# Workstation for ship modellers

**Who and why**
People who build wooden model ships at a dining table need somewhere to hold the hull, keep the work in order and clear it all away in one go.

**What it must do**
- Hold a hull upright on its keel: up to 3 kg, 30 to 120 mm in beam, with a keel up to 7 mm thick.
- Bear the keel at two places, 100 to 300 mm apart to suit the model.
- Support the hull's sides. Once set by hand, without tools, the supports stay put against a 5 N push.
- Offer a work surface for an A4 cutting mat (297 x 210 x 3 mm). It must take a hand leaning on it with 50 N.
- Store glue and paint bottles 70 mm high, upright, and hand tools 170 mm long.
- Keep small fittings sorted, visible and shut in.
- Keep a few folded A4 plans, and the tools in use (up to 0.5 kg each) within reach.
- Let stored things go to the bench in their containers, each drawn right out with under 10 N.

**Limits**
- Stowed: 480 long, 260 deep, 350 high (mm). Loose parts may come off.
- Empty: 3 kg at most. One person carries it loaded, at up to 5 kg.
- Used in a dry, heated room.

**Business**
- 3,000 a year.
- Retail about 75 dollars; parts, cutting and packing under 25 dollars.

**Maker**
- A small laser-cutting shop that works in flat sheet.
- It has no assembly staff, so the buyer puts the product together with glue and simple hand tools.

## Design

## What the loads ask

Four cases matter: a 30 N hull on the cradle, 5 N sideways at the end of a hull support, 50 N from a hand on the work surface, and 50 N when the loaded cabinet is lifted. The stresses are low. Sag, jammed drawers and slipping clamps are the real risks.

## Hull above, mat below

The hull could stand on the work surface, but it would cover the mat, and a keel held at 300 mm centres doesn't fit a bay sized for a 297 mm mat. So the hull goes on top of an open-fronted cabinet and the mat lies inside.

The mat's long side runs along the cabinet. Turned round, it alone would take 297 mm of the 260 mm depth. The deck gives 299 x 222 mm clear.

## A rack that leans over the mat

Fittings go in three stock clear boxes with snap lids, 195 mm long and nine compartments each. A mould of our own at, say, 15,000 dollars would add 1.67 dollars to each of the first year's 9,000 boxes, or 5 dollars a kit, which the cost aim can't bear.

Laid lengthwise beside the mat, the boxes would need 3 + 195 + 3 + 299 + 3 = 503 mm, over the limit. They therefore run front to back. A straight rack wall would then give a 446 mm carcass, or about 474 mm with tools on the end. That fits, but I set the lower wall 39 mm in from the upper one, which makes the carcass 407 mm long and saves that strip on every long panel. The rack overhangs 38 mm of the mat, with 82 mm of headroom.

Under the rack is a deep drawer, 81 mm high inside, for bottles. Two hooks and a narrow tray on the near end, and one hook inside, hold the tools in use. Plans stand in a pocket 303 x 4 mm behind the back. Its wall rises 65 mm above their rest and a sheet can rise 71 mm before it meets the top tray, so it lifts straight out.

## One sheet, cut flat

The cabinet takes about 1 m² of 3 mm plywood, near 2 kg at 0.65 g/cm³. Going to 4 mm would add 0.65 kg and use up the mass limit. Only the box pulls are 2 mm.

Every wooden piece is laser-cut with through cuts only. In the cabinet itself, tabs carry the loads in bearing and glue keeps them home. The drawer fronts and box pulls rely on glue. Slots are 0.25 mm over nominal, because sheet thickness varies. The edges stay bare, so glue takes. The kit ships flat, which suits the shop's labour and the cost aim.

## A deck that must not pinch its drawer

A shallow drawer under the deck has 1.5 mm of headroom. Over the full 401 mm span, I estimate that 50 N would sag the deck about 7 mm. A 6 mm deck is eight times as stiff and would do, at about 0.9 mm, but it adds 0.17 kg and another sheet thickness. Instead, two upright supports cut the span to 135 mm. Their feet pass through the bottom to the table. The estimated sag is 0.95 mm.

The drawer now has to pass the supports. Three separate drawers would take 15 panels. One front with three bays behind it takes 11 and goes to the bench in one piece. The bays join only at the front, so once the drawer is out their rear ends should hang 3 to 5 mm, or 7 mm with the whole load in the middle. That is more than the headroom. The four dividers therefore run on 15 mm behind the bays as tails that slope up 8 mm, and once the drawer's outer corners are set on the bottom by hand, these ride the sagging bays up onto it.

## Two stands that slide

Fixed rails can't suit keels borne at 100 to 300 mm. Each rail is glued into a loose foot, 218 x 70 mm, which slides between the top tray's long rims with 0.5 mm of play a side. The rails can stand 70 to 338 mm apart. The stands also lift out, which brings the stowed height down to the 312 mm rim.

Each rail has a central keel notch 8 mm wide and two slots 66 x 4.5 mm. A clamped arm runs in each slot. Pegs in a row of holes would be cheaper, but they would fit the planking only in steps. The pivots travel from 23.7 to 83.3 mm off centre, so upright arms 30 mm wide leave a gap of 17 to 137 mm.

## Clamping without a spanner

Each arm is held by an M4 coach bolt and a wing nut. The bolt's square neck measures 5.7 mm over its corners and can't turn in the 4.5 mm slot, so one hand does the job. A hexagon-headed screw would have to be held with a spanner.

At 0.4 N m the clamp force is about 0.4 / (0.2 x 0.004) = 500 N. With friction of 0.4 at a 4 mm mean radius, the arm holds 0.8 N m. The push asks for 5 N x 94 mm = 0.47 N m. A 20 mm washer spans the slot behind, a 12 mm washer spreads the load on the arm, and a wave washer takes up settling in the wood.

## Bought parts

Clear boxes, coach bolts, wing nuts and washers are all stock items. The mat and hand tools are the user's own.

## Order of gluing

1. Glue the supports between deck and bottom. Add the lower rack wall, lowest shelf, upper wall and two shelves.
2. Enter the back on its tabs, fit the inner hook, then close with both ends and clamp square.
3. Build the top tray round its floor and set it on the ends. Add the side tray, plan pocket and outer hooks.
4. Glue the rails into their feet, fit the arms and set the stands in the tray.
5. Glue up the drawers outside the cabinet, and glue two pulls to each clear box's hang tab with epoxy. The shallow drawer's three backs slide in from the rear.

## Check against the brief

The model still lacks the foot clamps, the lift-off bar, the drawer wax and the settled depth of keel notch called for below.

- **Stowed size:** met, within 480 x 260 x 350 mm. It is 434.5 mm over the hooks and far rim, 232 mm over the plan pocket and 312 mm high with the stands off.
- **Empty mass:** estimated at 2.4 kg against 3 kg; to be weighed.
- **Hull weight:** met by calculation. With all 30 N on one stand, the rail under its keel notch and a long rim beside a floor slot each see about 8 MPa. Birch plywood bears roughly 30 MPa edgewise, or 18 MPa under lasting load.
- **Beam, keel and spacing:** met in width and spacing, at 17 to 137 mm for 30 to 120, an 8 mm notch for 7 and 70 to 338 mm for 100 to 300. The feet's play can put the two notches 1 mm out of line. Bearing on the keel isn't shown: the notch goes 10 mm below the vee, so a shallower keel hangs free and the planking takes the weight. The notch must be cut to suit the shallowest keel, which has to be asked.
- **5 N push:** the clamp meets it by calculation; friction is to be tested. The stand misses it under a light hull. The push acts 113.5 mm above the tray and the foot's edge is 109 mm from the middle, so the stand needs about 5 N of weight on it. For a push along the hull, where the foot reaches only 35 mm, it needs about 16 N, more than its share of even a 3 kg hull. Otherwise it takes a steadying hand. That needn't be the price of stands that lift out: before release, each foot must get a clamp to the tray that is tightened by hand. Whether the tray still bears the hull with it has to be worked out.
- **Mat:** met, with 299 x 222 mm clear for 297 x 210 mm.
- **50 N on the deck:** 0.95 mm estimated against 1.5 mm of room; to be tested.
- **Bottles and tools:** met, with 81 mm of height for 70 mm bottles and bays 196 mm long for 170 mm tools.
- **Fittings, plans, tools in use:** met, with 27 compartments, the 4 mm pocket, three hooks and the side tray. A 5 N tool puts 5 x 7 / 8 = 4.4 MPa on a hook's bowl, or pulls the tray's end tabs with 5 x 12 / 30 = 2 N.
- **Drawing out under 10 N:** missed in part. The shallow drawer has one notch, in the middle of its front. With two, 102 mm either side of the middle, a pull by one finger would skew it and, at a friction of 0.4, jam it with 2 x 0.4 x 102 = 82 mm still inside. Pulled by the middle, 10 N of tools spread over the drawer's own 3 N ask for 0.4 x 13 = 5 N. With all 10 N in one outer bay, 135 mm off the middle, rubbing at the sides adds 2 x 0.4 x 4 x 135 / 217 = 2 N when shut and 4 N half out, or 9 N in all. Further out the pull can pass 10 N, and the other hand must take the loaded side. Even a spread load then tips the drawer up against the deck: with 70 mm still inside and the weight 45 mm beyond the edge, it asks for 0.4 x 13 x (1 + 2 x 45 / 70) = 12 N, unless that hand bears the front. So the kit must include wax for every face that rubs: if it brings the friction down to 0.2, the 12 N falls to 6 N. Before release, the waxed drawer's pull must be tested with the load in one outer bay. The others are to be tested. The top box has nothing above it and needs a hand once half out.
- **Carrying 5 kg:** missed in part. The panels bear it by calculation. With all 50 N on one end, the strip above the hand hole sees 50 x 92 / 4 / 171 = 6.7 MPa, and the 3.9 mm strip under the bottom's slots about 7 MPa. Only friction keeps the drawers shut, so the cabinet must be carried level, by both ends. A tilt could drop tools and bottles on a foot, so before release a lift-off bar must be added to hold the drawers and boxes in; its fixing has to be worked out.
- **Cost:** not costed; parts, cutting and packing must be priced at 3,000 a year against the 25 dollars. The flat kit, the single main sheet thickness, the shorter carcass and the stock boxes serve it.
- **Room and assembly:** met. White glue and bare plywood suit a dry, heated room, and the buyer needs only glue, clamps and sandpaper.
- **Thick sheet:** the slots that locate the top tray have 0.6 mm of play on their outer face so that it still fits. Above about 3.1 mm, some tabs and mating edges need a touch of sanding, the side tray's end tabs among them.

design.py (build123d, millimetres) builds the pieces and their assembly, and ends with product, the parts list, where each made piece names the folder of its shop programs. Its other words: bodies: what moves as one, the first standing still; joins: how the copies of a body hold; joints: a tree, each at 0 in the pose drawn; stops: copies that meet at the end of a range; order: each copy with the way it comes from, and how far; show: about six seconds of the product at work; comes_out: pulls right out; prop: only held or worked on; carries: the load of its use; yearly: how many are made in a year; spec: the ratings, loads, sizes and flows of such a product.

FILE: design.py
"""Ship modeller's workstation: a glued cabinet of laser-cut plywood with a hull cradle on top.

x runs from the back to the open front, y from the near end to the far end, z up.
"""
from math import asin, atan2, degrees, hypot, radians, tan

from build123d import *


T = 3  # plywood
PLAY = 0.25  # of a tab in its slot, which then takes a sheet 8% over its thickness
DRAWER_PLAY = 1  # each side
CORNER_R = 2.5

# Carcass
DEPTH, LENGTH, HEIGHT = 230, 407, 292
TOP_W = 225
MID_X, MID_Y, FAR_Y = TOP_W / 2, LENGTH / 2, LENGTH - T
BACK_X = 5
INNER_X = BACK_X + T
BOTTOM_Z, DECK_Z = 4, 44
TAB, TAB_PITCH = 25, 75
FLOOR_TABS = [MID_X + i * TAB_PITCH for i in (-1, 0, 1)]
BACK_TABS = [33.5 + i * 79 for i in range(4)]  # the lowest lies behind the side tray
REAR_TAB, REAR_TABS = 40, [MID_Y + i * 140 for i in (-1, 0, 1)]  # tabs in the back
BOTTOM_FRONT, BOTTOM_HORN = 226, 16
BOTTOM_RECESS = (20, 10)  # depth and radius, under the drawer
HAND_L, HAND_H, HAND_Z = 92, 23, 262

# Rack
RACK_FRONT, LOWER_WALL_Y, UPPER_WALL_Y = 209, 102, 141
RACK_TOP, RACK_R = 213, 12
RACK_MID = (T + UPPER_WALL_Y) / 2
SHELF_Z = [132 + i * 29 for i in range(3)]
SHELF_TAB, SHELF_TABS, LOWEST_TAB = 35, [55, 160], 45
SHELF_HORN, SHELF_RECESS = 15, (10, 3)  # depth and radius
LOWER_TAB_Z, UPPER_TAB_Z = 90, 177  # the walls' tabs in the back

# Top tray
RIM_Z, RIM_TOP, RIM_EAR = 288, 312, 8
CAP_PLAY = 0.5  # each end, between the short rim and the end panel that it laps
RIM_Y = (-CAP_PLAY - T, LENGTH + CAP_PLAY)
SHORT_TAB, SHORT_TABS = 40, [MID_X - 71, MID_X + 71]
LONG_TAB, LONG_TABS = 50, [MID_Y - 117.5, MID_Y + 117.5]

# Hull cradle: two stands, each a rail on its foot, that slide along the top tray and lift out
RAIL_L, RAIL_TOP, RAIL_R = 206, 328, 5
RAIL_Y = [MID_Y + i * 150 - T / 2 for i in (-1, 1)]
RAIL_Z = HEIGHT + 2 * T
RAIL_TABS = [MID_X + i * TAB_PITCH for i in (-1, 0, 1)]
FOOT_PLAY = 0.5  # each side: the long rims keep the two keel notches in line
FOOT_L, FOOT_W = TOP_W - 2 * (T + FOOT_PLAY), 70
VEE_W, VEE_DEPTH, VEE_R, KEEL_W, KEEL_Z, KEEL_R = 64, 3, 100, 8, 315, 1
PIVOT_Z, SCREW_D, HOLE_D = 314.5, 4, 4.5
SLOT_L, SLOT_OFFSET = 66, 53.5
ARM_L, ARM_W, ARM_CHAMFER, ARM_R = 94, 30, (11, 16), 4
WASHER_D, WASHER_BORE, WASHER_T = 12, 4.3, 1  # ISO 7093 M4
BACK_WASHER_D, BACK_WASHER_BORE, BACK_WASHER_T = 20, 6.4, 1.25  # clears the bolt's neck and spans the rail's slot
WAVE_D, WAVE_T = 9, 0.5  # DIN 137 M4 under the nut: keeps it tight as the wood settles
SCREW_L, SCREW_PITCH = 16, 0.7
HEAD_D, HEAD_H, NECK_L = 10, 2.5, 3.5  # M4 coach bolt: its square neck runs in the rail's slot and can't turn
HEAD_Y, NUT_Y = T + BACK_WASHER_T, -T - WASHER_T - WAVE_T
# Each arm as it is set: rail, side, pivot from the middle, lean outward, lean at which it meets its partner
ARMS = [(0, -1, 42.5, 24, -65.5), (0, 1, 43.5, 27, -64), (1, -1, 41, 29, -62), (1, 1, 43, 23, -65)]

# Hooks
HOOK_H, HOOK_STEM, HOOK_GAP, HOOK_W, HOOK_TIP, HOOK_TAB, HOOK_R = 35, 6, 14, 4, 17, 20, 4
HOOK_OUT = HOOK_STEM + HOOK_GAP + HOOK_W
HOOKS_X, HOOK_Z = [MID_X - 64.5, MID_X + 64.5], 206
INNER_HOOK_Y, INNER_HOOK_Z = 208, 215

# Open boxes: length along the front, reach from front to back, height, corner finger, floor tabs' length and places
TRAY = dict(length=200, reach=23, height=40, finger=15, tab=TAB, tabs=(-TAB_PITCH, 0, TAB_PITCH))
TRAY_X, TRAY_Z, TRAY_TAB, TRAY_TAB_Z = 114, 29, 12, 30
BASE = dict(length=FAR_Y - T - 2 * DRAWER_PLAY, reach=TOP_W - INNER_X, height=35.5, finger=15, tab=50, tabs=(-151.5, 0, 151.5))
BASE_NOTCH = (44, 12, 8)  # width, depth, radius
DEEP = dict(length=LOWER_WALL_Y - T - 2 * DRAWER_PLAY, reach=200, height=84, finger=54, tab=15, tabs=(-36, 36))
DEEP_NOTCH, DEEP_Y = (68, 17, 10), (T + LOWER_WALL_Y) / 2
SIDE_TAB, SIDE_TABS = 40, (-55, 55)  # drawer sides in their floors

# Two supports carry the deck down to the table; behind its one front the base drawer runs round them in three bays
CHANNEL, BRIDGE = T + 3, 22  # between two bays; floor left across the channel's front end
BAY = dict(BASE, length=(BASE["length"] - 2 * CHANNEL) / 3, tabs=(0,))
BAYS = [i * (BAY["length"] + CHANNEL) for i in (-1, 0, 1)]
CHANNELS = [y / 2 for y in (BAYS[0], BAYS[-1])]
SUPPORT_Y = [MID_Y + y - T / 2 for y in CHANNELS]
# The bays sag once the drawer is out: its walls run on behind them, and the dividers' sloped tails lift them onto the bottom
TAIL_L, TAIL_RISE = 15, 8
BAY_X = TAIL_L - BASE["reach"] / 2

# Plan holder: a flat pocket outside the back, for the mat or folded A4 plans (297 x 210) on their long edge.
# They stand on the bottom's rear tabs, and clear the low wall before they meet the top tray
HOLDER_L, HOLDER_H, HOLDER_CLEAR, HOLDER_GAP = 332, 72, 303, 4
HOLDER_X = BACK_X - HOLDER_GAP - T
HOLDER_Y = (MID_Y - HOLDER_CLEAR / 2 - T, MID_Y + HOLDER_CLEAR / 2)
HOLDER_TAB, HOLDER_TABS = 12, (20, 60)

# Clear parts boxes: stock compartment boxes with a hinged lid, a snap catch and a hang tab
BOX_L, BOX_W, BOX_H, BOX_R, WALL, DRAFT = 191, 130, 20, 3, 1.5, 1
LID_H, LID_PLAY = 3, 0.5
LID_L, LID_W = (size + 2 * (WALL + LID_PLAY) for size in (BOX_L, BOX_W))
CELLS, RIB, CELL_R = 3, 0.8, 1  # 3 x 3 compartments
FIT = 0.1  # play in the hinge and at the catch
HINGE_Y, KNUCKLE_L, KNUCKLES_X, PIN_R = -LID_W / 2, 10, (-60, 60), 0.7  # on the near side
CATCH_W, CATCH_H, CATCH_T, BEAD, BARB, BARB_Z = 20, 16, 1, 0.8, 0.4, -14  # on the far side
CATCH_Y = LID_W / 2 - CATCH_T
BOX_X, BOX_Y = INNER_X + LID_L / 2, RACK_MID + WALL / 2
# Pull: a thin ply on each face of the hang tab; the glue also joins the two through the tab's hole
PULL_W, PULL_OUT, PULL_R, PULL_T = 34, 12, 4, 2
HANG_Z, HANG_HOLE = -11, (12, 5)  # the tab's underside
PULL_X = BOX_L / 2 + (HANG_Z + WALL + PULL_T) * tan(radians(DRAFT))

# What the cabinet holds: the user's mat and tools, bought whole
MAT_L, MAT_W, MAT_T, MAT_R, MAT_X = 297, 210, 3, 8, 123  # A4
TOOL_T, GRIP_T = 6, 11
SANDER_L, SANDER_W, SANDER_T, SANDER_R, SANDER_TILT = 125, 31, 16, 4, 19
PAPER, PAPER_END, WEDGE_X, WEDGE_L, WEDGE_OUT = 0.5, 30, (98, 110), 25, 6


def rect(u0, u1, v0, v1, mode=Mode.ADD):
    with Locations(((u0 + u1) / 2, (v0 + v1) / 2)):
        Rectangle(u1 - u0, v1 - v0, mode=mode)


def tabs(centres, length, *faces, upright=False, deep=T, play=0, mode=Mode.ADD):
    """A row of tabs through each mating sheet, which lies from a face to that face + deep."""
    with Locations([(f + deep / 2, c) if upright else (c, f + deep / 2) for c in centres for f in faces]):
        Rectangle(length + play, deep + play, rotation=90 * upright, mode=mode)


def slots(centres, length, *faces, upright=False, deep=T):
    """The slots, or at an edge the notches, that take such tabs."""
    tabs(centres, length, *faces, upright=upright, deep=deep, play=PLAY, mode=Mode.SUBTRACT)


def recess(at, width, depth, radius, turn=0):
    """A round-cornered finger recess in an edge."""
    with Locations(at):
        RectangleRounded(width, 2 * depth, radius, rotation=turn, mode=Mode.SUBTRACT)


def end_outline():
    """What both end panels have."""
    with BuildSketch() as s:
        rect(0, DEPTH, 0, HEIGHT)
        fillet(s.vertices().group_by(Axis.X)[-1], CORNER_R)
        tabs([MID_X], SHORT_TAB, HEIGHT)  # locates the top tray
        with Locations((MID_X, HAND_Z)):
            SlotOverall(HAND_L, HAND_H, mode=Mode.SUBTRACT)
        slots(FLOOR_TABS, TAB, BOTTOM_Z, DECK_Z)
        slots(BACK_TABS, TAB, BACK_X, upright=True)
    return s.sketch


def make_near_end():
    with BuildPart() as p:
        with BuildSketch():
            add(end_outline())
            slots([MID_X], LOWEST_TAB, SHELF_Z[0])
            slots(SHELF_TABS, SHELF_TAB, *SHELF_Z[1:])
            slots([HOOK_Z + HOOK_H / 2], HOOK_TAB, *(x - T / 2 for x in HOOKS_X), upright=True)
            slots([TRAY_X + u for u in TRAY["tabs"]], TAB, TRAY_Z)  # for the side tray
            slots([TRAY_Z + TRAY_TAB_Z], TRAY_TAB, *(TRAY_X + u for u in side_faces(TRAY)), upright=True)
        extrude(amount=T)
    return p.part


def make_far_end():
    with BuildPart() as p:
        extrude(end_outline(), amount=T)
    return p.part


def make_back():
    with BuildPart() as p:
        with BuildSketch():
            rect(T, FAR_Y, 0, HEIGHT)
            tabs(BACK_TABS, TAB, 0, FAR_Y, upright=True)
            slots(REAR_TABS, REAR_TAB, BOTTOM_Z, DECK_Z)
            slots([RACK_MID], REAR_TAB, *SHELF_Z)
            slots([LOWER_TAB_Z], TAB, LOWER_WALL_Y, upright=True)
            slots([UPPER_TAB_Z], TAB, UPPER_WALL_Y, upright=True)
            slots([INNER_HOOK_Z + HOOK_H / 2], HOOK_TAB, INNER_HOOK_Y, upright=True)
            slots(HOLDER_TABS, HOLDER_TAB, *HOLDER_Y, upright=True)
        extrude(amount=T)
    return p.part


def make_bottom():
    with BuildPart() as p:
        with BuildSketch():
            rect(INNER_X, BOTTOM_FRONT, T, FAR_Y)
            recess((BOTTOM_FRONT, MID_Y), FAR_Y - T - 2 * BOTTOM_HORN, *BOTTOM_RECESS, turn=90)
            tabs(FLOOR_TABS, TAB, 0, FAR_Y)
            tabs(REAR_TABS, REAR_TAB, HOLDER_X, upright=True, deep=INNER_X - HOLDER_X)  # through back and holder wall
            slots(FLOOR_TABS, TAB, *SUPPORT_Y)
        extrude(amount=T)
    return p.part


def make_deck():
    with BuildPart() as p:
        with BuildSketch():
            rect(INNER_X, DEPTH, T, FAR_Y)
            tabs(FLOOR_TABS, TAB, 0, FAR_Y)  # behind the side tray
            tabs(REAR_TABS, REAR_TAB, BACK_X, upright=True)
            slots(SHELF_TABS, SHELF_TAB, LOWER_WALL_Y)
            slots(FLOOR_TABS, TAB, *SUPPORT_Y)  # under the mat
        extrude(amount=T)
    return p.part


def make_deck_support():
    """Its lower tabs pass through the bottom as feet; its nose reaches over the drawer's floor."""
    with BuildPart() as p:
        with BuildSketch():
            rect(INNER_X, TOP_W - T - DRAWER_PLAY, BOTTOM_Z + T, DECK_Z)
            rect(TOP_W - BRIDGE - DRAWER_PLAY, TOP_W, 0, BOTTOM_Z + 2 * T + DRAWER_PLAY, Mode.SUBTRACT)
            tabs(FLOOR_TABS, TAB, DECK_Z)
            tabs(FLOOR_TABS, TAB, 0, deep=BOTTOM_Z + T)
        extrude(amount=T)
    return p.part


def make_lower_wall():
    with BuildPart() as p:
        with BuildSketch():
            rect(INNER_X, RACK_FRONT, DECK_Z + T, SHELF_Z[0])
            tabs(SHELF_TABS, SHELF_TAB, DECK_Z, SHELF_Z[0])
            tabs([LOWER_TAB_Z], TAB, BACK_X, upright=True)
        extrude(amount=T)
    return p.part


def make_upper_wall():
    with BuildPart() as p:
        with BuildSketch() as s:
            rect(INNER_X, RACK_FRONT, SHELF_Z[0] + T, RACK_TOP)
            fillet(s.vertices().sort_by_distance((RACK_FRONT, RACK_TOP))[0], RACK_R)
            tabs(SHELF_TABS, SHELF_TAB, SHELF_Z[0])
            tabs([UPPER_TAB_Z], TAB, BACK_X, upright=True)
            slots(SHELF_TABS, SHELF_TAB, *SHELF_Z[1:])
        extrude(amount=T)
    return p.part


def make_lowest_shelf():
    with BuildPart() as p:
        with BuildSketch():
            rect(INNER_X, RACK_FRONT, T, UPPER_WALL_Y + T)
            tabs([MID_X], LOWEST_TAB, 0)
            tabs([RACK_MID], REAR_TAB, BACK_X, upright=True)
            slots(SHELF_TABS, SHELF_TAB, LOWER_WALL_Y, UPPER_WALL_Y)
        extrude(amount=T)
    return p.part


def make_shelf():
    with BuildPart() as p:
        with BuildSketch():
            rect(INNER_X, RACK_FRONT, T, UPPER_WALL_Y)
            recess((RACK_FRONT, RACK_MID), UPPER_WALL_Y - T - 2 * SHELF_HORN, *SHELF_RECESS, turn=90)
            tabs(SHELF_TABS, SHELF_TAB, 0, UPPER_WALL_Y)
            tabs([RACK_MID], REAR_TAB, BACK_X, upright=True)
        extrude(amount=T)
    return p.part


def make_top_floor():
    with BuildPart() as p:
        with BuildSketch():
            rect(T, TOP_W - T, -CAP_PLAY, LENGTH + CAP_PLAY)
            tabs(SHORT_TABS, SHORT_TAB, *RIM_Y)
            tabs(LONG_TABS, LONG_TAB, 0, TOP_W - T, upright=True)
            slots([MID_X], SHORT_TAB, -CAP_PLAY, FAR_Y, deep=T + CAP_PLAY)
        extrude(amount=T)
    return p.part


def make_long_rim():
    with BuildPart() as p:
        with BuildSketch():
            rect(RIM_Y[0], RIM_Y[1] + T, RIM_Z, RIM_TOP)
            slots([RIM_TOP], 2 * RIM_EAR, *RIM_Y, upright=True)
            for y in (0, FAR_Y):  # sits over the end panels
                rect(y - CAP_PLAY, y + T + CAP_PLAY, RIM_Z, HEIGHT, Mode.SUBTRACT)
            slots(LONG_TABS, LONG_TAB, HEIGHT)
        extrude(amount=T)
    return p.part


def make_short_rim():
    with BuildPart() as p:
        with BuildSketch():
            rect(T, TOP_W - T, RIM_Z, RIM_TOP)
            tabs([RIM_TOP - RIM_EAR / 2], RIM_EAR, 0, TOP_W - T, upright=True)
            slots(SHORT_TABS, SHORT_TAB, HEIGHT)
        extrude(amount=T)
    return p.part


def make_rail():
    with BuildPart() as p:
        with BuildSketch() as s:
            rect(MID_X - RAIL_L / 2, MID_X + RAIL_L / 2, RAIL_Z, RAIL_TOP)
            fillet(s.vertices().group_by(Axis.Y)[-1], RAIL_R)
            with Locations((MID_X, RAIL_TOP)):
                Polygon((-VEE_W / 2, 0), (0, -VEE_DEPTH), (VEE_W / 2, 0), align=None, mode=Mode.SUBTRACT)
            fillet([s.vertices().sort_by_distance((MID_X + i * VEE_W / 2, RAIL_TOP))[0] for i in (-1, 1)], VEE_R)
            rect(MID_X - KEEL_W / 2, MID_X + KEEL_W / 2, KEEL_Z, RAIL_TOP, Mode.SUBTRACT)
            fillet(s.vertices().sort_by_distance((MID_X, RAIL_TOP))[:2], KEEL_R)
            with Locations((MID_X - SLOT_OFFSET, PIVOT_Z), (MID_X + SLOT_OFFSET, PIVOT_Z)):
                SlotOverall(SLOT_L, HOLE_D, mode=Mode.SUBTRACT)
            tabs(RAIL_TABS, SHORT_TAB, RAIL_Z - T + PLAY)  # end just short of the foot's underside
        extrude(amount=T)
    return p.part


def make_rail_foot():
    with BuildPart() as p:
        with BuildSketch():
            with Locations((MID_X, T / 2)):
                RectangleRounded(FOOT_L, FOOT_W, CORNER_R)
            slots(RAIL_TABS, SHORT_TAB, 0)
        extrude(amount=T)
    return p.part


def make_arm():
    """Pivot at the origin; the chamfer faces the hull."""
    half, (across, down) = ARM_W / 2, ARM_CHAMFER
    with BuildPart() as p:
        with BuildSketch() as s:
            Polygon((-half, 0), (half, 0), (half, ARM_L - down), (half - across, ARM_L), (-half, ARM_L), align=None)
            fillet(s.vertices().filter_by(lambda v: v.Y > 0), ARM_R)
            Circle(half)
            Circle(HOLE_D / 2, mode=Mode.SUBTRACT)
        extrude(amount=T / 2, both=True)
    return p.part


def make_hook():
    bowl = HOOK_GAP / 2 + HOOK_W
    centre = HOOK_OUT - bowl
    with BuildPart() as p:
        with BuildSketch() as s:
            with BuildLine():
                Polyline((centre, 0), (0, 0), (0, HOOK_H), (HOOK_STEM, HOOK_H), (HOOK_STEM, bowl))
                ThreePointArc((HOOK_STEM, bowl), (centre, HOOK_W), (HOOK_OUT - HOOK_W, bowl))
                inside = Line((HOOK_OUT - HOOK_W, bowl), (HOOK_OUT - HOOK_W, HOOK_TIP - HOOK_W / 2))
                tip = JernArc(inside @ 1, inside % 1, HOOK_W / 2, -180)
                Line(tip @ 1, (HOOK_OUT, bowl))
                RadiusArc((HOOK_OUT, bowl), (centre, 0), bowl)
            make_face()
            fillet(s.vertices().sort_by_distance((HOOK_STEM, HOOK_H))[0], HOOK_R)
            tabs([HOOK_H / 2], HOOK_TAB, -T, upright=True)
        extrude(amount=T / 2, both=True)
    return p.part


def side_faces(box):
    return -box["length"] / 2, box["length"] / 2 - T


def box_front(box, notch=None):
    """Front or back of an open box: a finger in each side, tabs in the floor."""
    with BuildPart() as p:
        with BuildSketch():
            rect(T - box["length"] / 2, box["length"] / 2 - T, T, box["height"])
            tabs([(T + box["height"]) / 2], box["finger"], *side_faces(box), upright=True)
            tabs(box["tabs"], box["tab"], 0)
            if notch:
                recess((0, box["height"]), *notch)
        extrude(amount=T)
    return p.part


def drawer_side(box, tail=0):
    with BuildPart() as p:
        with BuildSketch():
            rect(-box["reach"] / 2, box["reach"] / 2, T, box["height"])
            slots([(T + box["height"]) / 2], box["finger"], -box["reach"] / 2, upright=True, deep=tail + T)
            slots([(T + box["height"]) / 2], box["finger"], box["reach"] / 2 - T, upright=True)
            tabs(SIDE_TABS, SIDE_TAB, 0)
        extrude(amount=T)
    return p.part


def make_tray_wall():
    return box_front(TRAY)


def make_tray_end():
    reach, height = TRAY["reach"], TRAY["height"]
    with BuildPart() as p:
        with BuildSketch():
            rect(0, reach, T, height)
            slots([(T + height) / 2], TRAY["finger"], reach - T, upright=True)
            tabs([reach / 2], reach / 2, 0)
            tabs([TRAY_TAB_Z], TRAY_TAB, -T, upright=True)  # in the near end
        extrude(amount=T)
    return p.part


def make_tray_floor():
    reach = TRAY["reach"]
    with BuildPart() as p:
        with BuildSketch():
            rect(-TRAY["length"] / 2, TRAY["length"] / 2, 0, reach)
            slots(TRAY["tabs"], TAB, reach - T)
            slots([reach / 2], reach / 2, *side_faces(TRAY), upright=True)
            tabs(TRAY["tabs"], TAB, -T)  # in the near end
        extrude(amount=T)
    return p.part


def make_holder_end():
    with BuildPart() as p:
        with BuildSketch():
            rect(HOLDER_X + T, BACK_X, BOTTOM_Z + T, HOLDER_H)
            tabs(HOLDER_TABS, HOLDER_TAB, HOLDER_X, BACK_X, upright=True)
        extrude(amount=T)
    return p.part


def make_holder_wall():
    with BuildPart() as p:
        with BuildSketch() as s:
            rect(MID_Y - HOLDER_L / 2, MID_Y + HOLDER_L / 2, 0, HOLDER_H)
            fillet(s.vertices().group_by(Axis.Y)[-1], CORNER_R)
            slots(REAR_TABS, REAR_TAB, BOTTOM_Z)
            slots(HOLDER_TABS, HOLDER_TAB, *HOLDER_Y, upright=True)
        extrude(amount=T)
    return p.part


def make_base_front():
    return box_front(BASE, BASE_NOTCH)


def make_base_back():
    return box_front(BAY)


def make_base_side():
    return drawer_side(BASE, TAIL_L)


def bay_faces():
    """The base drawer's six walls: a side, four dividers, a side."""
    return [y + face for y in BAYS for face in side_faces(BAY)]


def make_base_floor():
    half = BASE["reach"] / 2
    with BuildPart() as p:
        with BuildSketch():
            rect(BAY_X, half, -BASE["length"] / 2, BASE["length"] / 2)
            for y in CHANNELS:
                rect(-half, half - BRIDGE, y - CHANNEL / 2, y + CHANNEL / 2, Mode.SUBTRACT)
            slots(BASE["tabs"], BASE["tab"], half - T, upright=True)
            slots(BAYS, BAY["tab"], BAY_X, upright=True)
            slots(SIDE_TABS, SIDE_TAB, *bay_faces())
        extrude(amount=T)
    return p.part


def make_base_divider():
    half, height, heel = BAY["reach"] / 2, BAY["height"], BAY_X - PLAY
    with BuildPart() as p:
        with BuildSketch():
            Polygon((-half, TAIL_RISE), (heel, 0), (heel, T), (half - T, T), (half - T, height), (-half, height), align=None)
            slots([(T + height) / 2], BAY["finger"], -half, upright=True, deep=TAIL_L + T)
            tabs(SIDE_TABS, SIDE_TAB, 0)
        extrude(amount=T)
    return p.part


def make_deep_front():
    return box_front(DEEP, DEEP_NOTCH)


def make_deep_back():
    return box_front(DEEP)

def make_deep_side():
    return drawer_side(DEEP)


def make_deep_floor():
    half = DEEP["reach"] / 2
    with BuildPart() as p:
        with BuildSketch():
            Rectangle(DEEP["reach"], DEEP["length"])
            slots(DEEP["tabs"], DEEP["tab"], -half, half - T, upright=True)
            slots(SIDE_TABS, SIDE_TAB, *side_faces(DEEP))
        extrude(amount=T)
    return p.part


def tab_outline(root, tip):
    with BuildSketch() as s:
        rect(root, tip, -PULL_W / 2, PULL_W / 2)
        fillet(s.vertices().group_by(Axis.X)[-1], PULL_R)
    return s.sketch


def make_pull():
    with BuildPart() as p:
        extrude(tab_outline(0, PULL_OUT), amount=PULL_T)
    return p.part

def knuckle(z0, z1):
    """Section of a hinge eye and the strap that ties it to the box or the lid."""
    rect(HINGE_Y, WALL / 2 - BOX_W / 2, z0, z1)
    with Locations((HINGE_Y, 0)):
        Circle(WALL)


def make_parts_box():
    """Rim at z = 0, floor below."""
    pitch_x, pitch_y = ((size - 2 * WALL + RIB) / CELLS for size in (BOX_L, BOX_W))
    with BuildPart() as p:
        with BuildSketch():
            RectangleRounded(BOX_L, BOX_W, BOX_R)
        extrude(amount=-BOX_H, taper=DRAFT)
        fillet(p.edges().group_by(Axis.Z)[0], WALL)
        with BuildSketch():
            with GridLocations(pitch_x, pitch_y, CELLS, CELLS):
                RectangleRounded(pitch_x - RIB, pitch_y - RIB, CELL_R)
        extrude(amount=WALL - BOX_H, taper=DRAFT, mode=Mode.SUBTRACT)
        with BuildSketch(Plane.XY.offset(HANG_Z)):  # hang tab
            add(tab_outline(PULL_X - WALL / 2, PULL_X + PULL_OUT))
            with Locations((PULL_X + PULL_OUT / 2, 0)):
                SlotOverall(*HANG_HOLE, rotation=90, mode=Mode.SUBTRACT)
        extrude(amount=WALL)
        with BuildSketch(*[Plane.YZ.offset(x + i * (KNUCKLE_L + FIT)) for x in KNUCKLES_X for i in (-1, 1)]):
            knuckle(-WALL, 0)
        extrude(amount=KNUCKLE_L / 2, both=True)
        with Locations([(x, HINGE_Y, 0) for x in KNUCKLES_X]):
            Cylinder(PIN_R, 2 * KNUCKLE_L, rotation=(0, 90, 0))
        with BuildSketch(Plane.YZ):  # the bead that the catch snaps under
            with Locations((CATCH_Y - 2 * BEAD + BARB, BARB_Z + BARB + FIT)):
                RegularPolygon(BEAD, 4)
        extrude(amount=CATCH_W / 2, both=True)
    return p.part


def make_box_lid():
    """Lies on the box's rim at z = 0."""
    mouth = Plane.XY.offset(WALL - LID_H)
    with BuildPart() as p:
        with BuildSketch(mouth):
            RectangleRounded(LID_L, LID_W, BOX_R + WALL)
        extrude(amount=LID_H)
        fillet(p.edges().group_by(Axis.Z)[-1], WALL)
        with BuildSketch(mouth):
            RectangleRounded(LID_L - 2 * WALL, LID_W - 2 * WALL, BOX_R)
        extrude(amount=LID_H - WALL, mode=Mode.SUBTRACT)
        split(bisect_by=Plane.XZ.offset(BOX_W / 2), keep=Keep.BOTTOM)  # no skirt along the hinge
        with BuildSketch(*[Plane.YZ.offset(x) for x in KNUCKLES_X]):
            knuckle(0, WALL)
            with Locations((HINGE_Y, 0)):
                Circle(PIN_R + FIT, mode=Mode.SUBTRACT)
        extrude(amount=KNUCKLE_L / 2, both=True)
        with BuildSketch(Plane.YZ):  # the catch and its barb
            rect(CATCH_Y, LID_W / 2, -CATCH_H, WALL - LID_H)
            with Locations((CATCH_Y, BARB_Z)):
                RegularPolygon(BEAD, 4)
        extrude(amount=CATCH_W / 2, both=True)
    return p.part


def make_screw():
    with BuildPart() as p:  # coach bolt M4, DIN 603 form
        Cylinder(HEAD_D / 2, HEAD_H, align=(Align.CENTER, Align.CENTER, Align.MIN))
        fillet(p.edges().sort_by(Axis.Z)[-1], 0.9 * HEAD_H)
        Box(SCREW_D, SCREW_D, NECK_L, align=(Align.CENTER, Align.CENTER, Align.MAX))
        with Locations((0, 0, -NECK_L)):
            Cylinder(SCREW_D / 2, SCREW_L - NECK_L, align=(Align.CENTER, Align.CENTER, Align.MAX))
    return p.part


def washer(diameter, bore, thickness):
    with BuildPart() as p:
        with BuildSketch():
            Circle(diameter / 2)
            Circle(bore / 2, mode=Mode.SUBTRACT)
        extrude(amount=thickness)
    return p.part


def make_washer():
    return washer(WASHER_D, WASHER_BORE, WASHER_T)


def make_back_washer():
    return washer(BACK_WASHER_D, BACK_WASHER_BORE, BACK_WASHER_T)


def make_wave_washer():
    return washer(WAVE_D, WASHER_BORE, WAVE_T)  # drawn pressed flat


def make_wing_nut():
    with BuildPart() as p:  # DIN 315 M4
        Cone(4, 3.2, 5.2, align=(Align.CENTER, Align.CENTER, Align.MIN))
        with BuildSketch(Plane.XZ) as wing:
            Polygon((2.5, 1), (7.5, 4.5), (11.1, 9), (7, 11), (2.5, 5), align=None)
            fillet(wing.vertices().filter_by(lambda v: v.X > 5), 2)
            mirror(about=Plane.YZ)
        extrude(amount=0.8, both=True)
        Hole(SCREW_D / 2)
    return p.part


def make_mat():
    with BuildPart() as p:
        with BuildSketch():
            RectangleRounded(MAT_W, MAT_L, MAT_R)
        extrude(amount=MAT_T)
    return p.part


def grip_outline():
    corners = [(17, 16, 4), (15, -4, 25), (44, -49, 45), (41, -76, 6), (28, -75, 6), (26.5, -39, 45), (3.5, -5, 10), (4, 5, 8)]
    with BuildSketch() as s:
        Polygon(*[c[:2] for c in corners], align=None)
        for x, y, radius in corners:
            fillet(s.vertices().sort_by_distance((x, y))[0], radius)
    return s.sketch


def make_pliers():
    """Origin in the crotch, where they hang."""
    with BuildPart() as p:
        with BuildSketch():
            Polygon((0, 0), (8, 0), (9, 6), (4.5, 9), (4.5, 18), (7, 21), (7, 28), (6.8, 44), (5.8, 44), (0, 20), align=None)
            add(grip_outline(), mode=Mode.SUBTRACT)
            mirror(about=Plane.YZ)
        extrude(amount=TOOL_T / 2, both=True)
        with BuildSketch(Plane.YZ):  # the jaws taper to a needle nose
            Polygon((20, TOOL_T / 2), (44, 0.7), (44, TOOL_T / 2), align=None)
            mirror(about=Plane.XZ)
        extrude(amount=10, both=True, mode=Mode.SUBTRACT)
        with Locations((0, 14)):
            Cylinder(2.5, TOOL_T + 0.4)
    return p.part


def make_pliers_grip():
    with BuildPart() as p:
        extrude(grip_outline(), amount=GRIP_T / 2, both=True)
        fillet(p.edges().filter_by(Plane.XY), 3.5)
    return p.part


def make_snips():
    """Origin under the bow, where they hang."""
    with BuildPart() as p:
        with BuildSketch() as s:
            rect(-10.5, 10.5, -61, 10)
            fillet(s.vertices().group_by(Axis.Y)[-1], 10)
            for top, length in ((0, 30), (-34, 40)):
                with Locations((0, top - length / 2)):
                    RectangleRounded(9, length, 3, mode=Mode.SUBTRACT)
            rect(-0.5, 0.5, -40, -25, Mode.SUBTRACT)
        extrude(amount=TOOL_T / 2, both=True)
        with Locations([(x, y) for x in (-7.5, 7.5) for y in (-52, -57.5)], (0, 5)):
            Cylinder(2, TOOL_T + 1.5)
    return p.part


def make_snips_blades():
    with BuildPart() as p:
        with BuildSketch():
            with BuildLine():
                Polyline((6.7, -98), (-0.5, -67), (3.5, -65), (4.5, -61), (10.5, -61))
                ThreePointArc((10.5, -61), (10.6, -79), (6.7, -98))
            make_face()
        extrude(amount=1)
        add(p.part.rotate(Axis.Y, 180))
    return p.part


def make_sanding_block():
    """Stands on its edge; x runs from the lower end to the raised one."""
    with BuildPart() as p:
        with BuildSketch():
            with Locations((SANDER_L / 2, 0)):
                RectangleRounded(SANDER_L, SANDER_T, SANDER_R)
        extrude(amount=SANDER_W)
        with BuildSketch(Plane.XY.offset(SANDER_W)):  # the wedge that holds the paper
            rect(*WEDGE_X, 0, SANDER_T / 2 + WEDGE_OUT)
        extrude(amount=-WEDGE_L)
    return p.part


def make_sanding_paper():
    with BuildPart() as p:
        with BuildSketch(Plane.XY.offset(PAPER)):
            with Locations((SANDER_L / 2, 0)):
                RectangleRounded(SANDER_L + 2 * PAPER, SANDER_T + 2 * PAPER, SANDER_R + PAPER)
                RectangleRounded(SANDER_L, SANDER_T, SANDER_R, mode=Mode.SUBTRACT)
            rect(PAPER_END, WEDGE_X[1], 0, SANDER_T, Mode.SUBTRACT)
        extrude(amount=SANDER_W - PAPER)
    return p.part


def level(z, x=0, y=0):
    return Location((x, y, z))


def across(y, x=0, z=0):
    """A sheet that stands like the end panels, from y to y + T."""
    return Location((x, y + T, z), (90, 0, 0))


def along(x, y=0, z=0):
    """A sheet that stands like the back, from x to x + T."""
    return Location(Plane((x, y, z), x_dir=(0, 1, 0), z_dir=(1, 0, 0)))


def pivot(arm, y=0):
    """On an arm's screw, y behind the rail's near face; z points to the wing nut."""
    rail, side, offset = arm[:3]
    return Location((MID_X + side * offset, RAIL_Y[rail] + y, PIVOT_Z), (90, 0, 0))


if __name__ == "__main__":
    tray = Location((TRAY_X, 0, TRAY_Z), (0, 0, 180))
    base = Location((INNER_X + BASE["reach"] / 2, MID_Y, BOTTOM_Z + T))
    deep = Location((INNER_X + DEEP["reach"] / 2, DEEP_Y, DECK_Z + T))
    boxes = [Location((BOX_X, BOX_Y, z + T + BOX_H)) for z in SHELF_Z]
    seat_z = HOOK_Z + HOOK_W + HOOK_GAP / 2 - ((HOOK_GAP / 2) ** 2 - (TOOL_T / 2) ** 2) ** 0.5
    pliers, snips = (Location((x, -HOOK_STEM - HOOK_GAP / 2, seat_z), (90, 0, 0)) for x in HOOKS_X)
    lean_x = TRAY_X - TRAY["length"] / 2 + T + (TRAY["height"] - T) / tan(radians(SANDER_TILT))
    sander = Location((lean_x, (T - TRAY["reach"]) / 2, TRAY_Z + T), (0, SANDER_TILT, 180))
    assembly = Compound(children=[
        across(0) * make_near_end(),  # Near end-1
        across(FAR_Y) * make_far_end(),  # Far end-1
        along(BACK_X) * make_back(),  # Back-1
        level(BOTTOM_Z) * make_bottom(),  # Bottom-1
        level(DECK_Z) * make_deck(),  # Deck-1
        *[across(y) * make_deck_support() for y in SUPPORT_Y],  # Deck support
        across(LOWER_WALL_Y) * make_lower_wall(),  # Lower wall-1
        across(UPPER_WALL_Y) * make_upper_wall(),  # Upper wall-1
        level(SHELF_Z[0]) * make_lowest_shelf(),  # Lowest shelf-1
        *[level(z) * make_shelf() for z in SHELF_Z[1:]],  # Shelf
        level(HEIGHT) * make_top_floor(),  # Top floor-1
        *[along(x) * make_long_rim() for x in (0, TOP_W - T)],  # Long rim
        *[across(y) * make_short_rim() for y in RIM_Y],  # Short rim
        *[level(HEIGHT + T, y=y) * make_rail_foot() for y in RAIL_Y],  # Rail foot
        *[across(y) * make_rail() for y in RAIL_Y],  # Rail
        *[pivot(a, -T / 2) * Rot(0, 90 + 90 * a[1], 0) * Rot(0, 0, a[3]) * make_arm() for a in ARMS],  # Arm
        *[pivot(a, HEAD_Y) * Rot(180, 0, 0) * make_screw() for a in ARMS],  # Screw
        *[pivot(a, -T - WASHER_T) * make_wave_washer() for a in ARMS],  # Wave washer
        *[pivot(a, HEAD_Y) * make_back_washer() for a in ARMS],  # Back washer
        *[pivot(a, -T) * make_washer() for a in ARMS],  # Washer
        *[pivot(a, NUT_Y) * make_wing_nut() for a in ARMS],  # Wing nut
        *[Location((x, 0, HOOK_Z), (90, -90, 0)) * make_hook() for x in HOOKS_X],  # Hook
        Location((INNER_X, INNER_HOOK_Y + T / 2, INNER_HOOK_Z), (90, 0, 0)) * make_hook(),  # Hook-3
        tray * make_tray_floor(),  # Tray floor-1
        tray * across(TRAY["reach"] - T) * make_tray_wall(),  # Tray wall-1
        *[tray * along(x) * make_tray_end() for x in side_faces(TRAY)],  # Tray end
        *[across(y) * make_holder_end() for y in HOLDER_Y],  # Holder end
        along(HOLDER_X) * make_holder_wall(),  # Holder wall-1
        base * make_base_floor(),  # Base drawer floor-1
        base * along(BASE["reach"] / 2 - T) * make_base_front(),  # Base drawer front-1
        *[base * along(BAY_X, y) * make_base_back() for y in BAYS],  # Base drawer back
        *[base * across(y) * make_base_side() for y in side_faces(BASE)],  # Base drawer side
        *[base * across(y) * make_base_divider() for y in bay_faces()[1:-1]],  # Base drawer divider
        deep * make_deep_floor(),  # Deep drawer floor-1
        deep * along(DEEP["reach"] / 2 - T) * make_deep_front(),  # Deep drawer front-1
        deep * along(-DEEP["reach"] / 2) * make_deep_back(),  # Deep drawer back-1
        *[deep * across(y) * make_deep_side() for y in side_faces(DEEP)],  # Deep drawer side
        *[box * make_parts_box() for box in boxes],  # Parts box
        *[box * make_box_lid() for box in boxes],  # Box lid
        *[box * level(HANG_Z + z, PULL_X) * make_pull() for box in boxes for z in (-PULL_T, WALL)],  # Pull
        level(DECK_Z + T, MAT_X, (LOWER_WALL_Y + T + FAR_Y) / 2) * make_mat(),  # Cutting mat-1
        pliers * make_pliers(),  # Pliers-1
        *[pliers * Rot(0, a, 0) * make_pliers_grip() for a in (0, 180)],  # Pliers grip
        snips * make_snips(),  # Snips-1
        snips * make_snips_blades(),  # Snips blades-1
        sander * make_sanding_block(),  # Sanding block-1
        sander * make_sanding_paper(),  # Sanding paper-1
    ])

PLYWOOD = ["Near end", "Far end", "Back", "Bottom", "Deck", "Deck support", "Lower wall", "Upper wall", "Lowest shelf", "Shelf",
           "Top floor", "Long rim", "Short rim", "Rail foot", "Rail", "Arm", "Hook", "Pull",
           "Tray floor", "Tray wall", "Tray end", "Holder wall", "Holder end",
           "Base drawer floor", "Base drawer front", "Base drawer back", "Base drawer side", "Base drawer divider",
           "Deep drawer floor", "Deep drawer front", "Deep drawer back", "Deep drawer side"]

BAY_WALLS = ["Base drawer side-1", *[f"Base drawer divider-{i}" for i in (1, 2, 3, 4)], "Base drawer side-2"]

# Which piece is glued to which: white glue, and epoxy between the pulls and the hang tabs
GLUED = {
    "Near end-1": ["Back-1", "Bottom-1", "Deck-1", "Lowest shelf-1", "Shelf-1", "Shelf-2", "Top floor-1",
                   "Hook-1", "Hook-2", "Tray floor-1", "Tray end-1", "Tray end-2"],
    "Far end-1": ["Back-1", "Bottom-1", "Deck-1", "Top floor-1"],
    "Back-1": ["Bottom-1", "Deck-1", "Lower wall-1", "Upper wall-1", "Lowest shelf-1", "Shelf-1", "Shelf-2", "Top floor-1", "Hook-3",
               "Holder end-1", "Holder end-2"],
    **{f"Deck support-{i}": ["Bottom-1", "Deck-1", "Back-1"] for i in (1, 2)},
    "Lower wall-1": ["Deck-1", "Lowest shelf-1"],
    "Upper wall-1": ["Lowest shelf-1", "Shelf-1", "Shelf-2"],
    "Top floor-1": ["Long rim-1", "Long rim-2", "Short rim-1", "Short rim-2"],
    **{f"Long rim-{i}": ["Short rim-1", "Short rim-2"] for i in (1, 2)},
    **{f"Rail-{i}": [f"Rail foot-{i}"] for i in (1, 2)},
    "Tray floor-1": ["Tray wall-1", "Tray end-1", "Tray end-2"],
    "Tray wall-1": ["Tray end-1", "Tray end-2"],
    "Holder wall-1": ["Bottom-1", "Holder end-1", "Holder end-2"],
    "Base drawer floor-1": BAY_WALLS,
    "Base drawer front-1": ["Base drawer floor-1", *BAY_WALLS],
    **{f"Base drawer back-{i}": ["Base drawer floor-1", *BAY_WALLS[2 * i - 2:2 * i]] for i in (1, 2, 3)},
    **{f"Deep drawer {a}-1": ["Deep drawer side-1", "Deep drawer side-2"] + ["Deep drawer floor-1"] * (a != "floor")
       for a in ("floor", "front", "back")},
    **{f"Parts box-{i}": [f"Pull-{2 * i - 1}", f"Pull-{2 * i}"] for i in (1, 2, 3)},
}
RESTING = [("Cutting mat-1", "Deck-1"), ("Pliers-1", "Hook-1"), ("Snips-1", "Hook-2"), ("Sanding block-1", "Tray floor-1"),
           ("Sanding block-1", "Tray end-2")]

RIGHT, LEFT, FAR, NEAR, UP, DOWN = [1, 0, 0], [-1, 0, 0], [0, 1, 0], [0, -1, 0], [0, 0, 1], [0, 0, -1]
LOOSE = 180  # half a turn of a wing nut frees its arm, which the wave washer still steadies
DRAWN = DEPTH - BACK_X  # a drawer or box is then clear of the cabinet
LID_OPEN = 180
NUT_OFF = round(360 * (SCREW_L - HEAD_Y + NUT_Y) / SCREW_PITCH)


def put(way, travel, *copies):
    return {"put": list(copies), "from": way, "travel": travel}


def group(name, first, *steps):
    return {"group": name, "steps": [{"put": first}, *steps]}


def copies(name, count, first=1):
    return [f"{name}-{i}" for i in range(first, first + count)]


def arm_motion(i, arm):
    """Joints and stops of one arm. Slide and lean count outward."""
    rail, side, offset, lean, inmost = arm
    at = list(pivot(arm).position)
    reach = (SLOT_L - HOLE_D - SCREW_D + (HOLE_D ** 2 - SCREW_D ** 2) ** 0.5) / 2  # the neck's corners meet the slot's round end
    run, drop = MID_X - T - offset, PIVOT_Z - RIM_TOP
    on_rim = 90 + degrees(atan2(drop, run) - asin(ARM_W / 2 / hypot(run, drop)))
    slide, swing = [SLOT_OFFSET - reach - offset, SLOT_OFFSET + reach - offset], [inmost - lean, on_rim - lean]
    clamped = {"after": {f"nut {i}": LOOSE}, "holds_by": [f"Arm-{i}", f"Rail-{rail + 1}"]}
    joints = [
        {"name": f"slide {i}", "type": "slide", "on": f"stand {rail + 1}", "moves": f"screw {i}", "at": at, "axis": [side, 0, 0], "range": slide, **clamped},
        {"name": f"lean {i}", "type": "hinge", "on": f"screw {i}", "moves": f"arm {i}", "at": at, "axis": [0, side, 0], "range": swing, **clamped},
        {"name": f"nut {i}", "type": "screw", "on": f"screw {i}", "moves": f"nut {i}", "at": at, "axis": NEAR,
         "pitch": SCREW_PITCH, "range": [0, NUT_OFF], "comes_out": True}]
    # The lean's two ends hold for the arms as they are set here, and shift as they slide
    stops = [*({"joint": f"slide {i}", "at": end, "between": [f"Screw-{i}", f"Rail-{rail + 1}"]} for end in slide),
             {"joint": f"lean {i}", "at": swing[0], "between": [f"Arm-{i}", f"Arm-{i - side}"]},
             {"joint": f"lean {i}", "at": swing[1], "between": [f"Arm-{i}", f"Long rim-{1 + (side > 0)}"]},
             {"joint": f"nut {i}", "at": 0, "between": [f"Wing nut-{i}", f"Wave washer-{i}"]}]
    return joints, stops


def stand_motion(i, way):
    """A stand slides from its end of the tray until it meets the other. Travel counts inward."""
    name, pitch = f"stand {i}", RAIL_Y[1] - RAIL_Y[0]
    run = [(pitch + FOOT_W - LENGTH) / 2 - CAP_PLAY, pitch - FOOT_W]
    joint = {"name": name, "type": "slide", "on": "cabinet", "moves": name, "at": [MID_X, RAIL_Y[i - 1] + T / 2, HEIGHT + T],
             "axis": way, "range": run, "lifts_off": True}
    return [joint], [{"joint": name, "at": at, "between": [f"Rail foot-{i}", other]} for at, other in zip(run, (f"Short rim-{i}", f"Rail foot-{3 - i}"))]


def lid_motion(i, z):
    """A lid opens once its box is drawn: the catch springs over its bead, and the lid folds back flat."""
    pair = [f"Box lid-{i}", f"Parts box-{i}"]
    joint = {"name": f"lid {i}", "type": "hinge", "on": f"box {i}", "moves": f"lid {i}", "at": [BOX_X, BOX_Y + HINGE_Y, z + T + BOX_H],
             "axis": RIGHT, "range": [0, LID_OPEN], "after": {f"box {i}": DRAWN}, "holds_by": pair}
    return [joint], [{"joint": f"lid {i}", "at": 0, "between": pair}]


MOTION = [stand_motion(1, FAR), stand_motion(2, NEAR), *[arm_motion(i, arm) for i, arm in enumerate(ARMS, 1)],
          *[lid_motion(i, z) for i, z in enumerate(SHELF_Z, 1)]]
# Each drawer: the copy that the back stops, and a point on its track.
# None has a catch or an outer stop: friction alone keeps it shut.
DRAWERS = {"base drawer": ("Base drawer divider-2", [MID_X, MID_Y, BOTTOM_Z + T]),
           "deep drawer": ("Deep drawer back-1", [MID_X, DEEP_Y, DECK_Z + T]),
           **{f"box {i}": (f"Box lid-{i}", [MID_X, BOX_Y, z + T]) for i, z in enumerate(SHELF_Z, 1)}}
EACH = range(1, len(ARMS) + 1)

product = {
    "name": "Ship modeller's workstation",
    "yearly": 3000,
    "pieces": {
        **{n: {"folder": n.lower().replace(" ", "_"), "material": "plywood", "finish": "plywood"} for n in PLYWOOD},
        **{n: {"bought": "clear compartment box 195 x 135 x 22 with hinged snap lid and hang tab", "material": "PS", "finish": "clear"}
           for n in ("Parts box", "Box lid")},
        "Screw": {"bought": "coach bolt M4x16, cup head, square neck", "material": "cold-heading steel C10C", "finish": "zinc steel",
                  "threads": [{"male": True, "d": SCREW_D, "pitch": SCREW_PITCH, "from": [0, 0, -NECK_L], "to": [0, 0, -SCREW_L]}]},
        "Wing nut": {"bought": "DIN315 M4"},
        "Washer": {"bought": "large washer ISO 7093 M4, 4.3 x 12 x 1", "material": "mild steel S235", "finish": "zinc steel"},
        "Back washer": {"bought": "fender washer M6, 6.4 x 20 x 1.25", "material": "mild steel S235", "finish": "zinc steel"},
        "Wave washer": {"bought": "DIN137 M4", "finish": "zinc steel"},
        "Cutting mat": {"bought": "self-healing cutting mat A4", "material": "PVC", "finish": "#2f5c48 plastic", "prop": True},
        "Pliers": {"bought": "needle-nose pliers 120 mm", "material": "steel C45", "finish": "chrome", "prop": True},
        "Pliers grip": {"bought": "needle-nose pliers 120 mm", "material": "TPE", "finish": "#1f2878 plastic", "prop": True},
        "Snips": {"bought": "thread snips 108 mm", "material": "steel DC01", "finish": "#b5762a paint", "prop": True},
        "Snips blades": {"bought": "thread snips 108 mm", "material": "stainless steel 420", "finish": "stainless steel", "prop": True},
        "Sanding block": {"bought": "sanding block 125 mm", "material": "pine", "finish": "pine", "prop": True},
        "Sanding paper": {"bought": "sanding block 125 mm", "material": "card", "finish": "#74413f paint", "prop": True},
    },

    "bodies": {
        "cabinet": ["Deck-1"],
        **{f"stand {i}": [f"Rail-{i}", f"Rail foot-{i}"] for i in (1, 2)},
        **{f"screw {i}": [f"{n}-{i}" for n in ("Screw", "Wave washer", "Back washer", "Washer")] for i in EACH},
        **{f"arm {i}": [f"Arm-{i}"] for i in EACH},
        **{f"nut {i}": [f"Wing nut-{i}"] for i in EACH},
        "base drawer": ["Base drawer floor-1", "Base drawer front-1", *copies("Base drawer back", 3), *BAY_WALLS],
        "deep drawer": [f"Deep drawer {n}" for n in ("floor-1", "front-1", "back-1", "side-1", "side-2")],
        **{f"box {i}": [f"Parts box-{i}", *copies("Pull", 2, 2 * i - 1)] for i in (1, 2, 3)},
        **{f"lid {i}": [f"Box lid-{i}"] for i in (1, 2, 3)},
    },
    "joins": [[a, b, "glue"] for a, others in GLUED.items() for b in others] + [[a, b, "rests"] for a, b in RESTING],
    "joints": [{"name": n, "type": "slide", "on": "cabinet", "moves": n, "at": at, "axis": RIGHT, "range": [0, DRAWN], "comes_out": True}
               for n, (_, at) in DRAWERS.items()] + [j for joints, _ in MOTION for j in joints],
    "stops": [s for _, stops in MOTION for s in stops] + [{"joint": n, "at": 0, "between": [d[0], "Back-1"]} for n, d in DRAWERS.items()],

    "order": [
        {"put": ["Deck-1"]}, put(DOWN, 10, *copies("Deck support", 2)), put(DOWN, 15, "Bottom-1"),
        put(UP, 10, "Lower wall-1"), put(UP, 10, "Lowest shelf-1"), put(UP, 10, "Upper wall-1"),
        put(NEAR, 10, *copies("Shelf", 2)), put(LEFT, 15, "Back-1"), put(RIGHT, 10, "Hook-3"),
        put(NEAR, 10, "Near end-1"), put(FAR, 10, "Far end-1"),
        group("top tray", ["Top floor-1"], put(LEFT, 10, "Long rim-1"), put(RIGHT, 10, "Long rim-2"),
              put(NEAR, 10, "Short rim-1"), put(FAR, 10, "Short rim-2")),
        put(UP, 20, "@top tray"),
        group("side tray", ["Tray floor-1"], put(UP, 10, *copies("Tray end", 2)), put(NEAR, 10, "Tray wall-1")),
        put(NEAR, 20, "@side tray"),
        put(LEFT, 10, *copies("Holder end", 2)), put(LEFT, 10, "Holder wall-1"),
        put(NEAR, 20, *copies("Hook", 2)),
        *[step for i in (1, 2) for step in (
            group(f"stand {i}", [f"Rail foot-{i}"], put(UP, 10, f"Rail-{i}"),
                  *[put(way, 20, *copies(n, 2, 2 * i - 1)) for way, n in (
                      (FAR, "Back washer"), (FAR, "Screw"), (NEAR, "Arm"), (NEAR, "Washer"), (NEAR, "Wave washer"), (NEAR, "Wing nut"))]),
            put(UP, 30, f"@stand {i}"))],
        group("base drawer", ["Base drawer floor-1"], put(UP, 10, *BAY_WALLS),
              put(RIGHT, 10, "Base drawer front-1"), put(LEFT, TAIL_L + 10, *copies("Base drawer back", 3))),
        put(RIGHT, DEPTH, "@base drawer"),
        group("deep drawer", ["Deep drawer floor-1"], put(UP, 10, *copies("Deep drawer side", 2)),
              put(RIGHT, 10, "Deep drawer front-1"), put(LEFT, 10, "Deep drawer back-1")),
        put(RIGHT, DEPTH, "@deep drawer"),
        *[step for i in (1, 2, 3) for step in (
            group(f"box {i}", [f"Parts box-{i}", f"Box lid-{i}"], put(RIGHT, 15, *copies("Pull", 2, 2 * i - 1))),
            put(RIGHT, DEPTH, f"@box {i}"))],
        put(RIGHT, DEPTH, "Cutting mat-1"),
        {"put": ["Pliers-1", *copies("Pliers grip", 2)], "path": [[0, 0, 24], [0, -25, 0]]},
        {"put": ["Snips-1", "Snips blades-1"], "path": [[0, 0, 15], [0, -25, 0]]},
        {"put": ["Sanding block-1", "Sanding paper-1"], "path": [[0, 0, 40], [0, -30, 0]]},
    ],
    "show": [
        {"move": {"stand 1": 60, "stand 2": 60, **{f"nut {i}": LOOSE for i in EACH}}, "seconds": 0.9},
        {"move": {**{f"slide {i}": 35 for i in EACH}, **{f"lean {i}": 20 for i in EACH}}, "seconds": 1.1},
        {"move": {**{f"slide {i}": 8 for i in EACH}, **{f"lean {i}": -18 for i in EACH}}, "seconds": 1.1},
        {"move": {f"nut {i}": 0 for i in EACH}, "seconds": 0.7},
        {"move": {"base drawer": 130, "deep drawer": 110, "box 1": 90, "box 2": 65, "box 3": 40}, "seconds": 1.4},
        {"move": {n: 0 for n in DRAWERS}, "seconds": 1.2},
    ],
    "carries": [{"on": copies("Rail", 2), "newtons": 30}, {"on": ["Deck-1"], "newtons": 50}, {"on": ["Tray floor-1"], "newtons": 10},
                {"on": ["Base drawer floor-1"], "newtons": 10}, {"on": ["Deep drawer floor-1"], "newtons": 5},
                *[{"on": [hook], "newtons": 5} for hook in copies("Hook", 3)]],
    "spec": {"size": [DEPTH, 433, None],
             "loads": [{"joint": f"lean {i}", "newton_metres": 5 * ARM_L / 1000} for i in EACH]},  # 5 N at an arm's tip
}
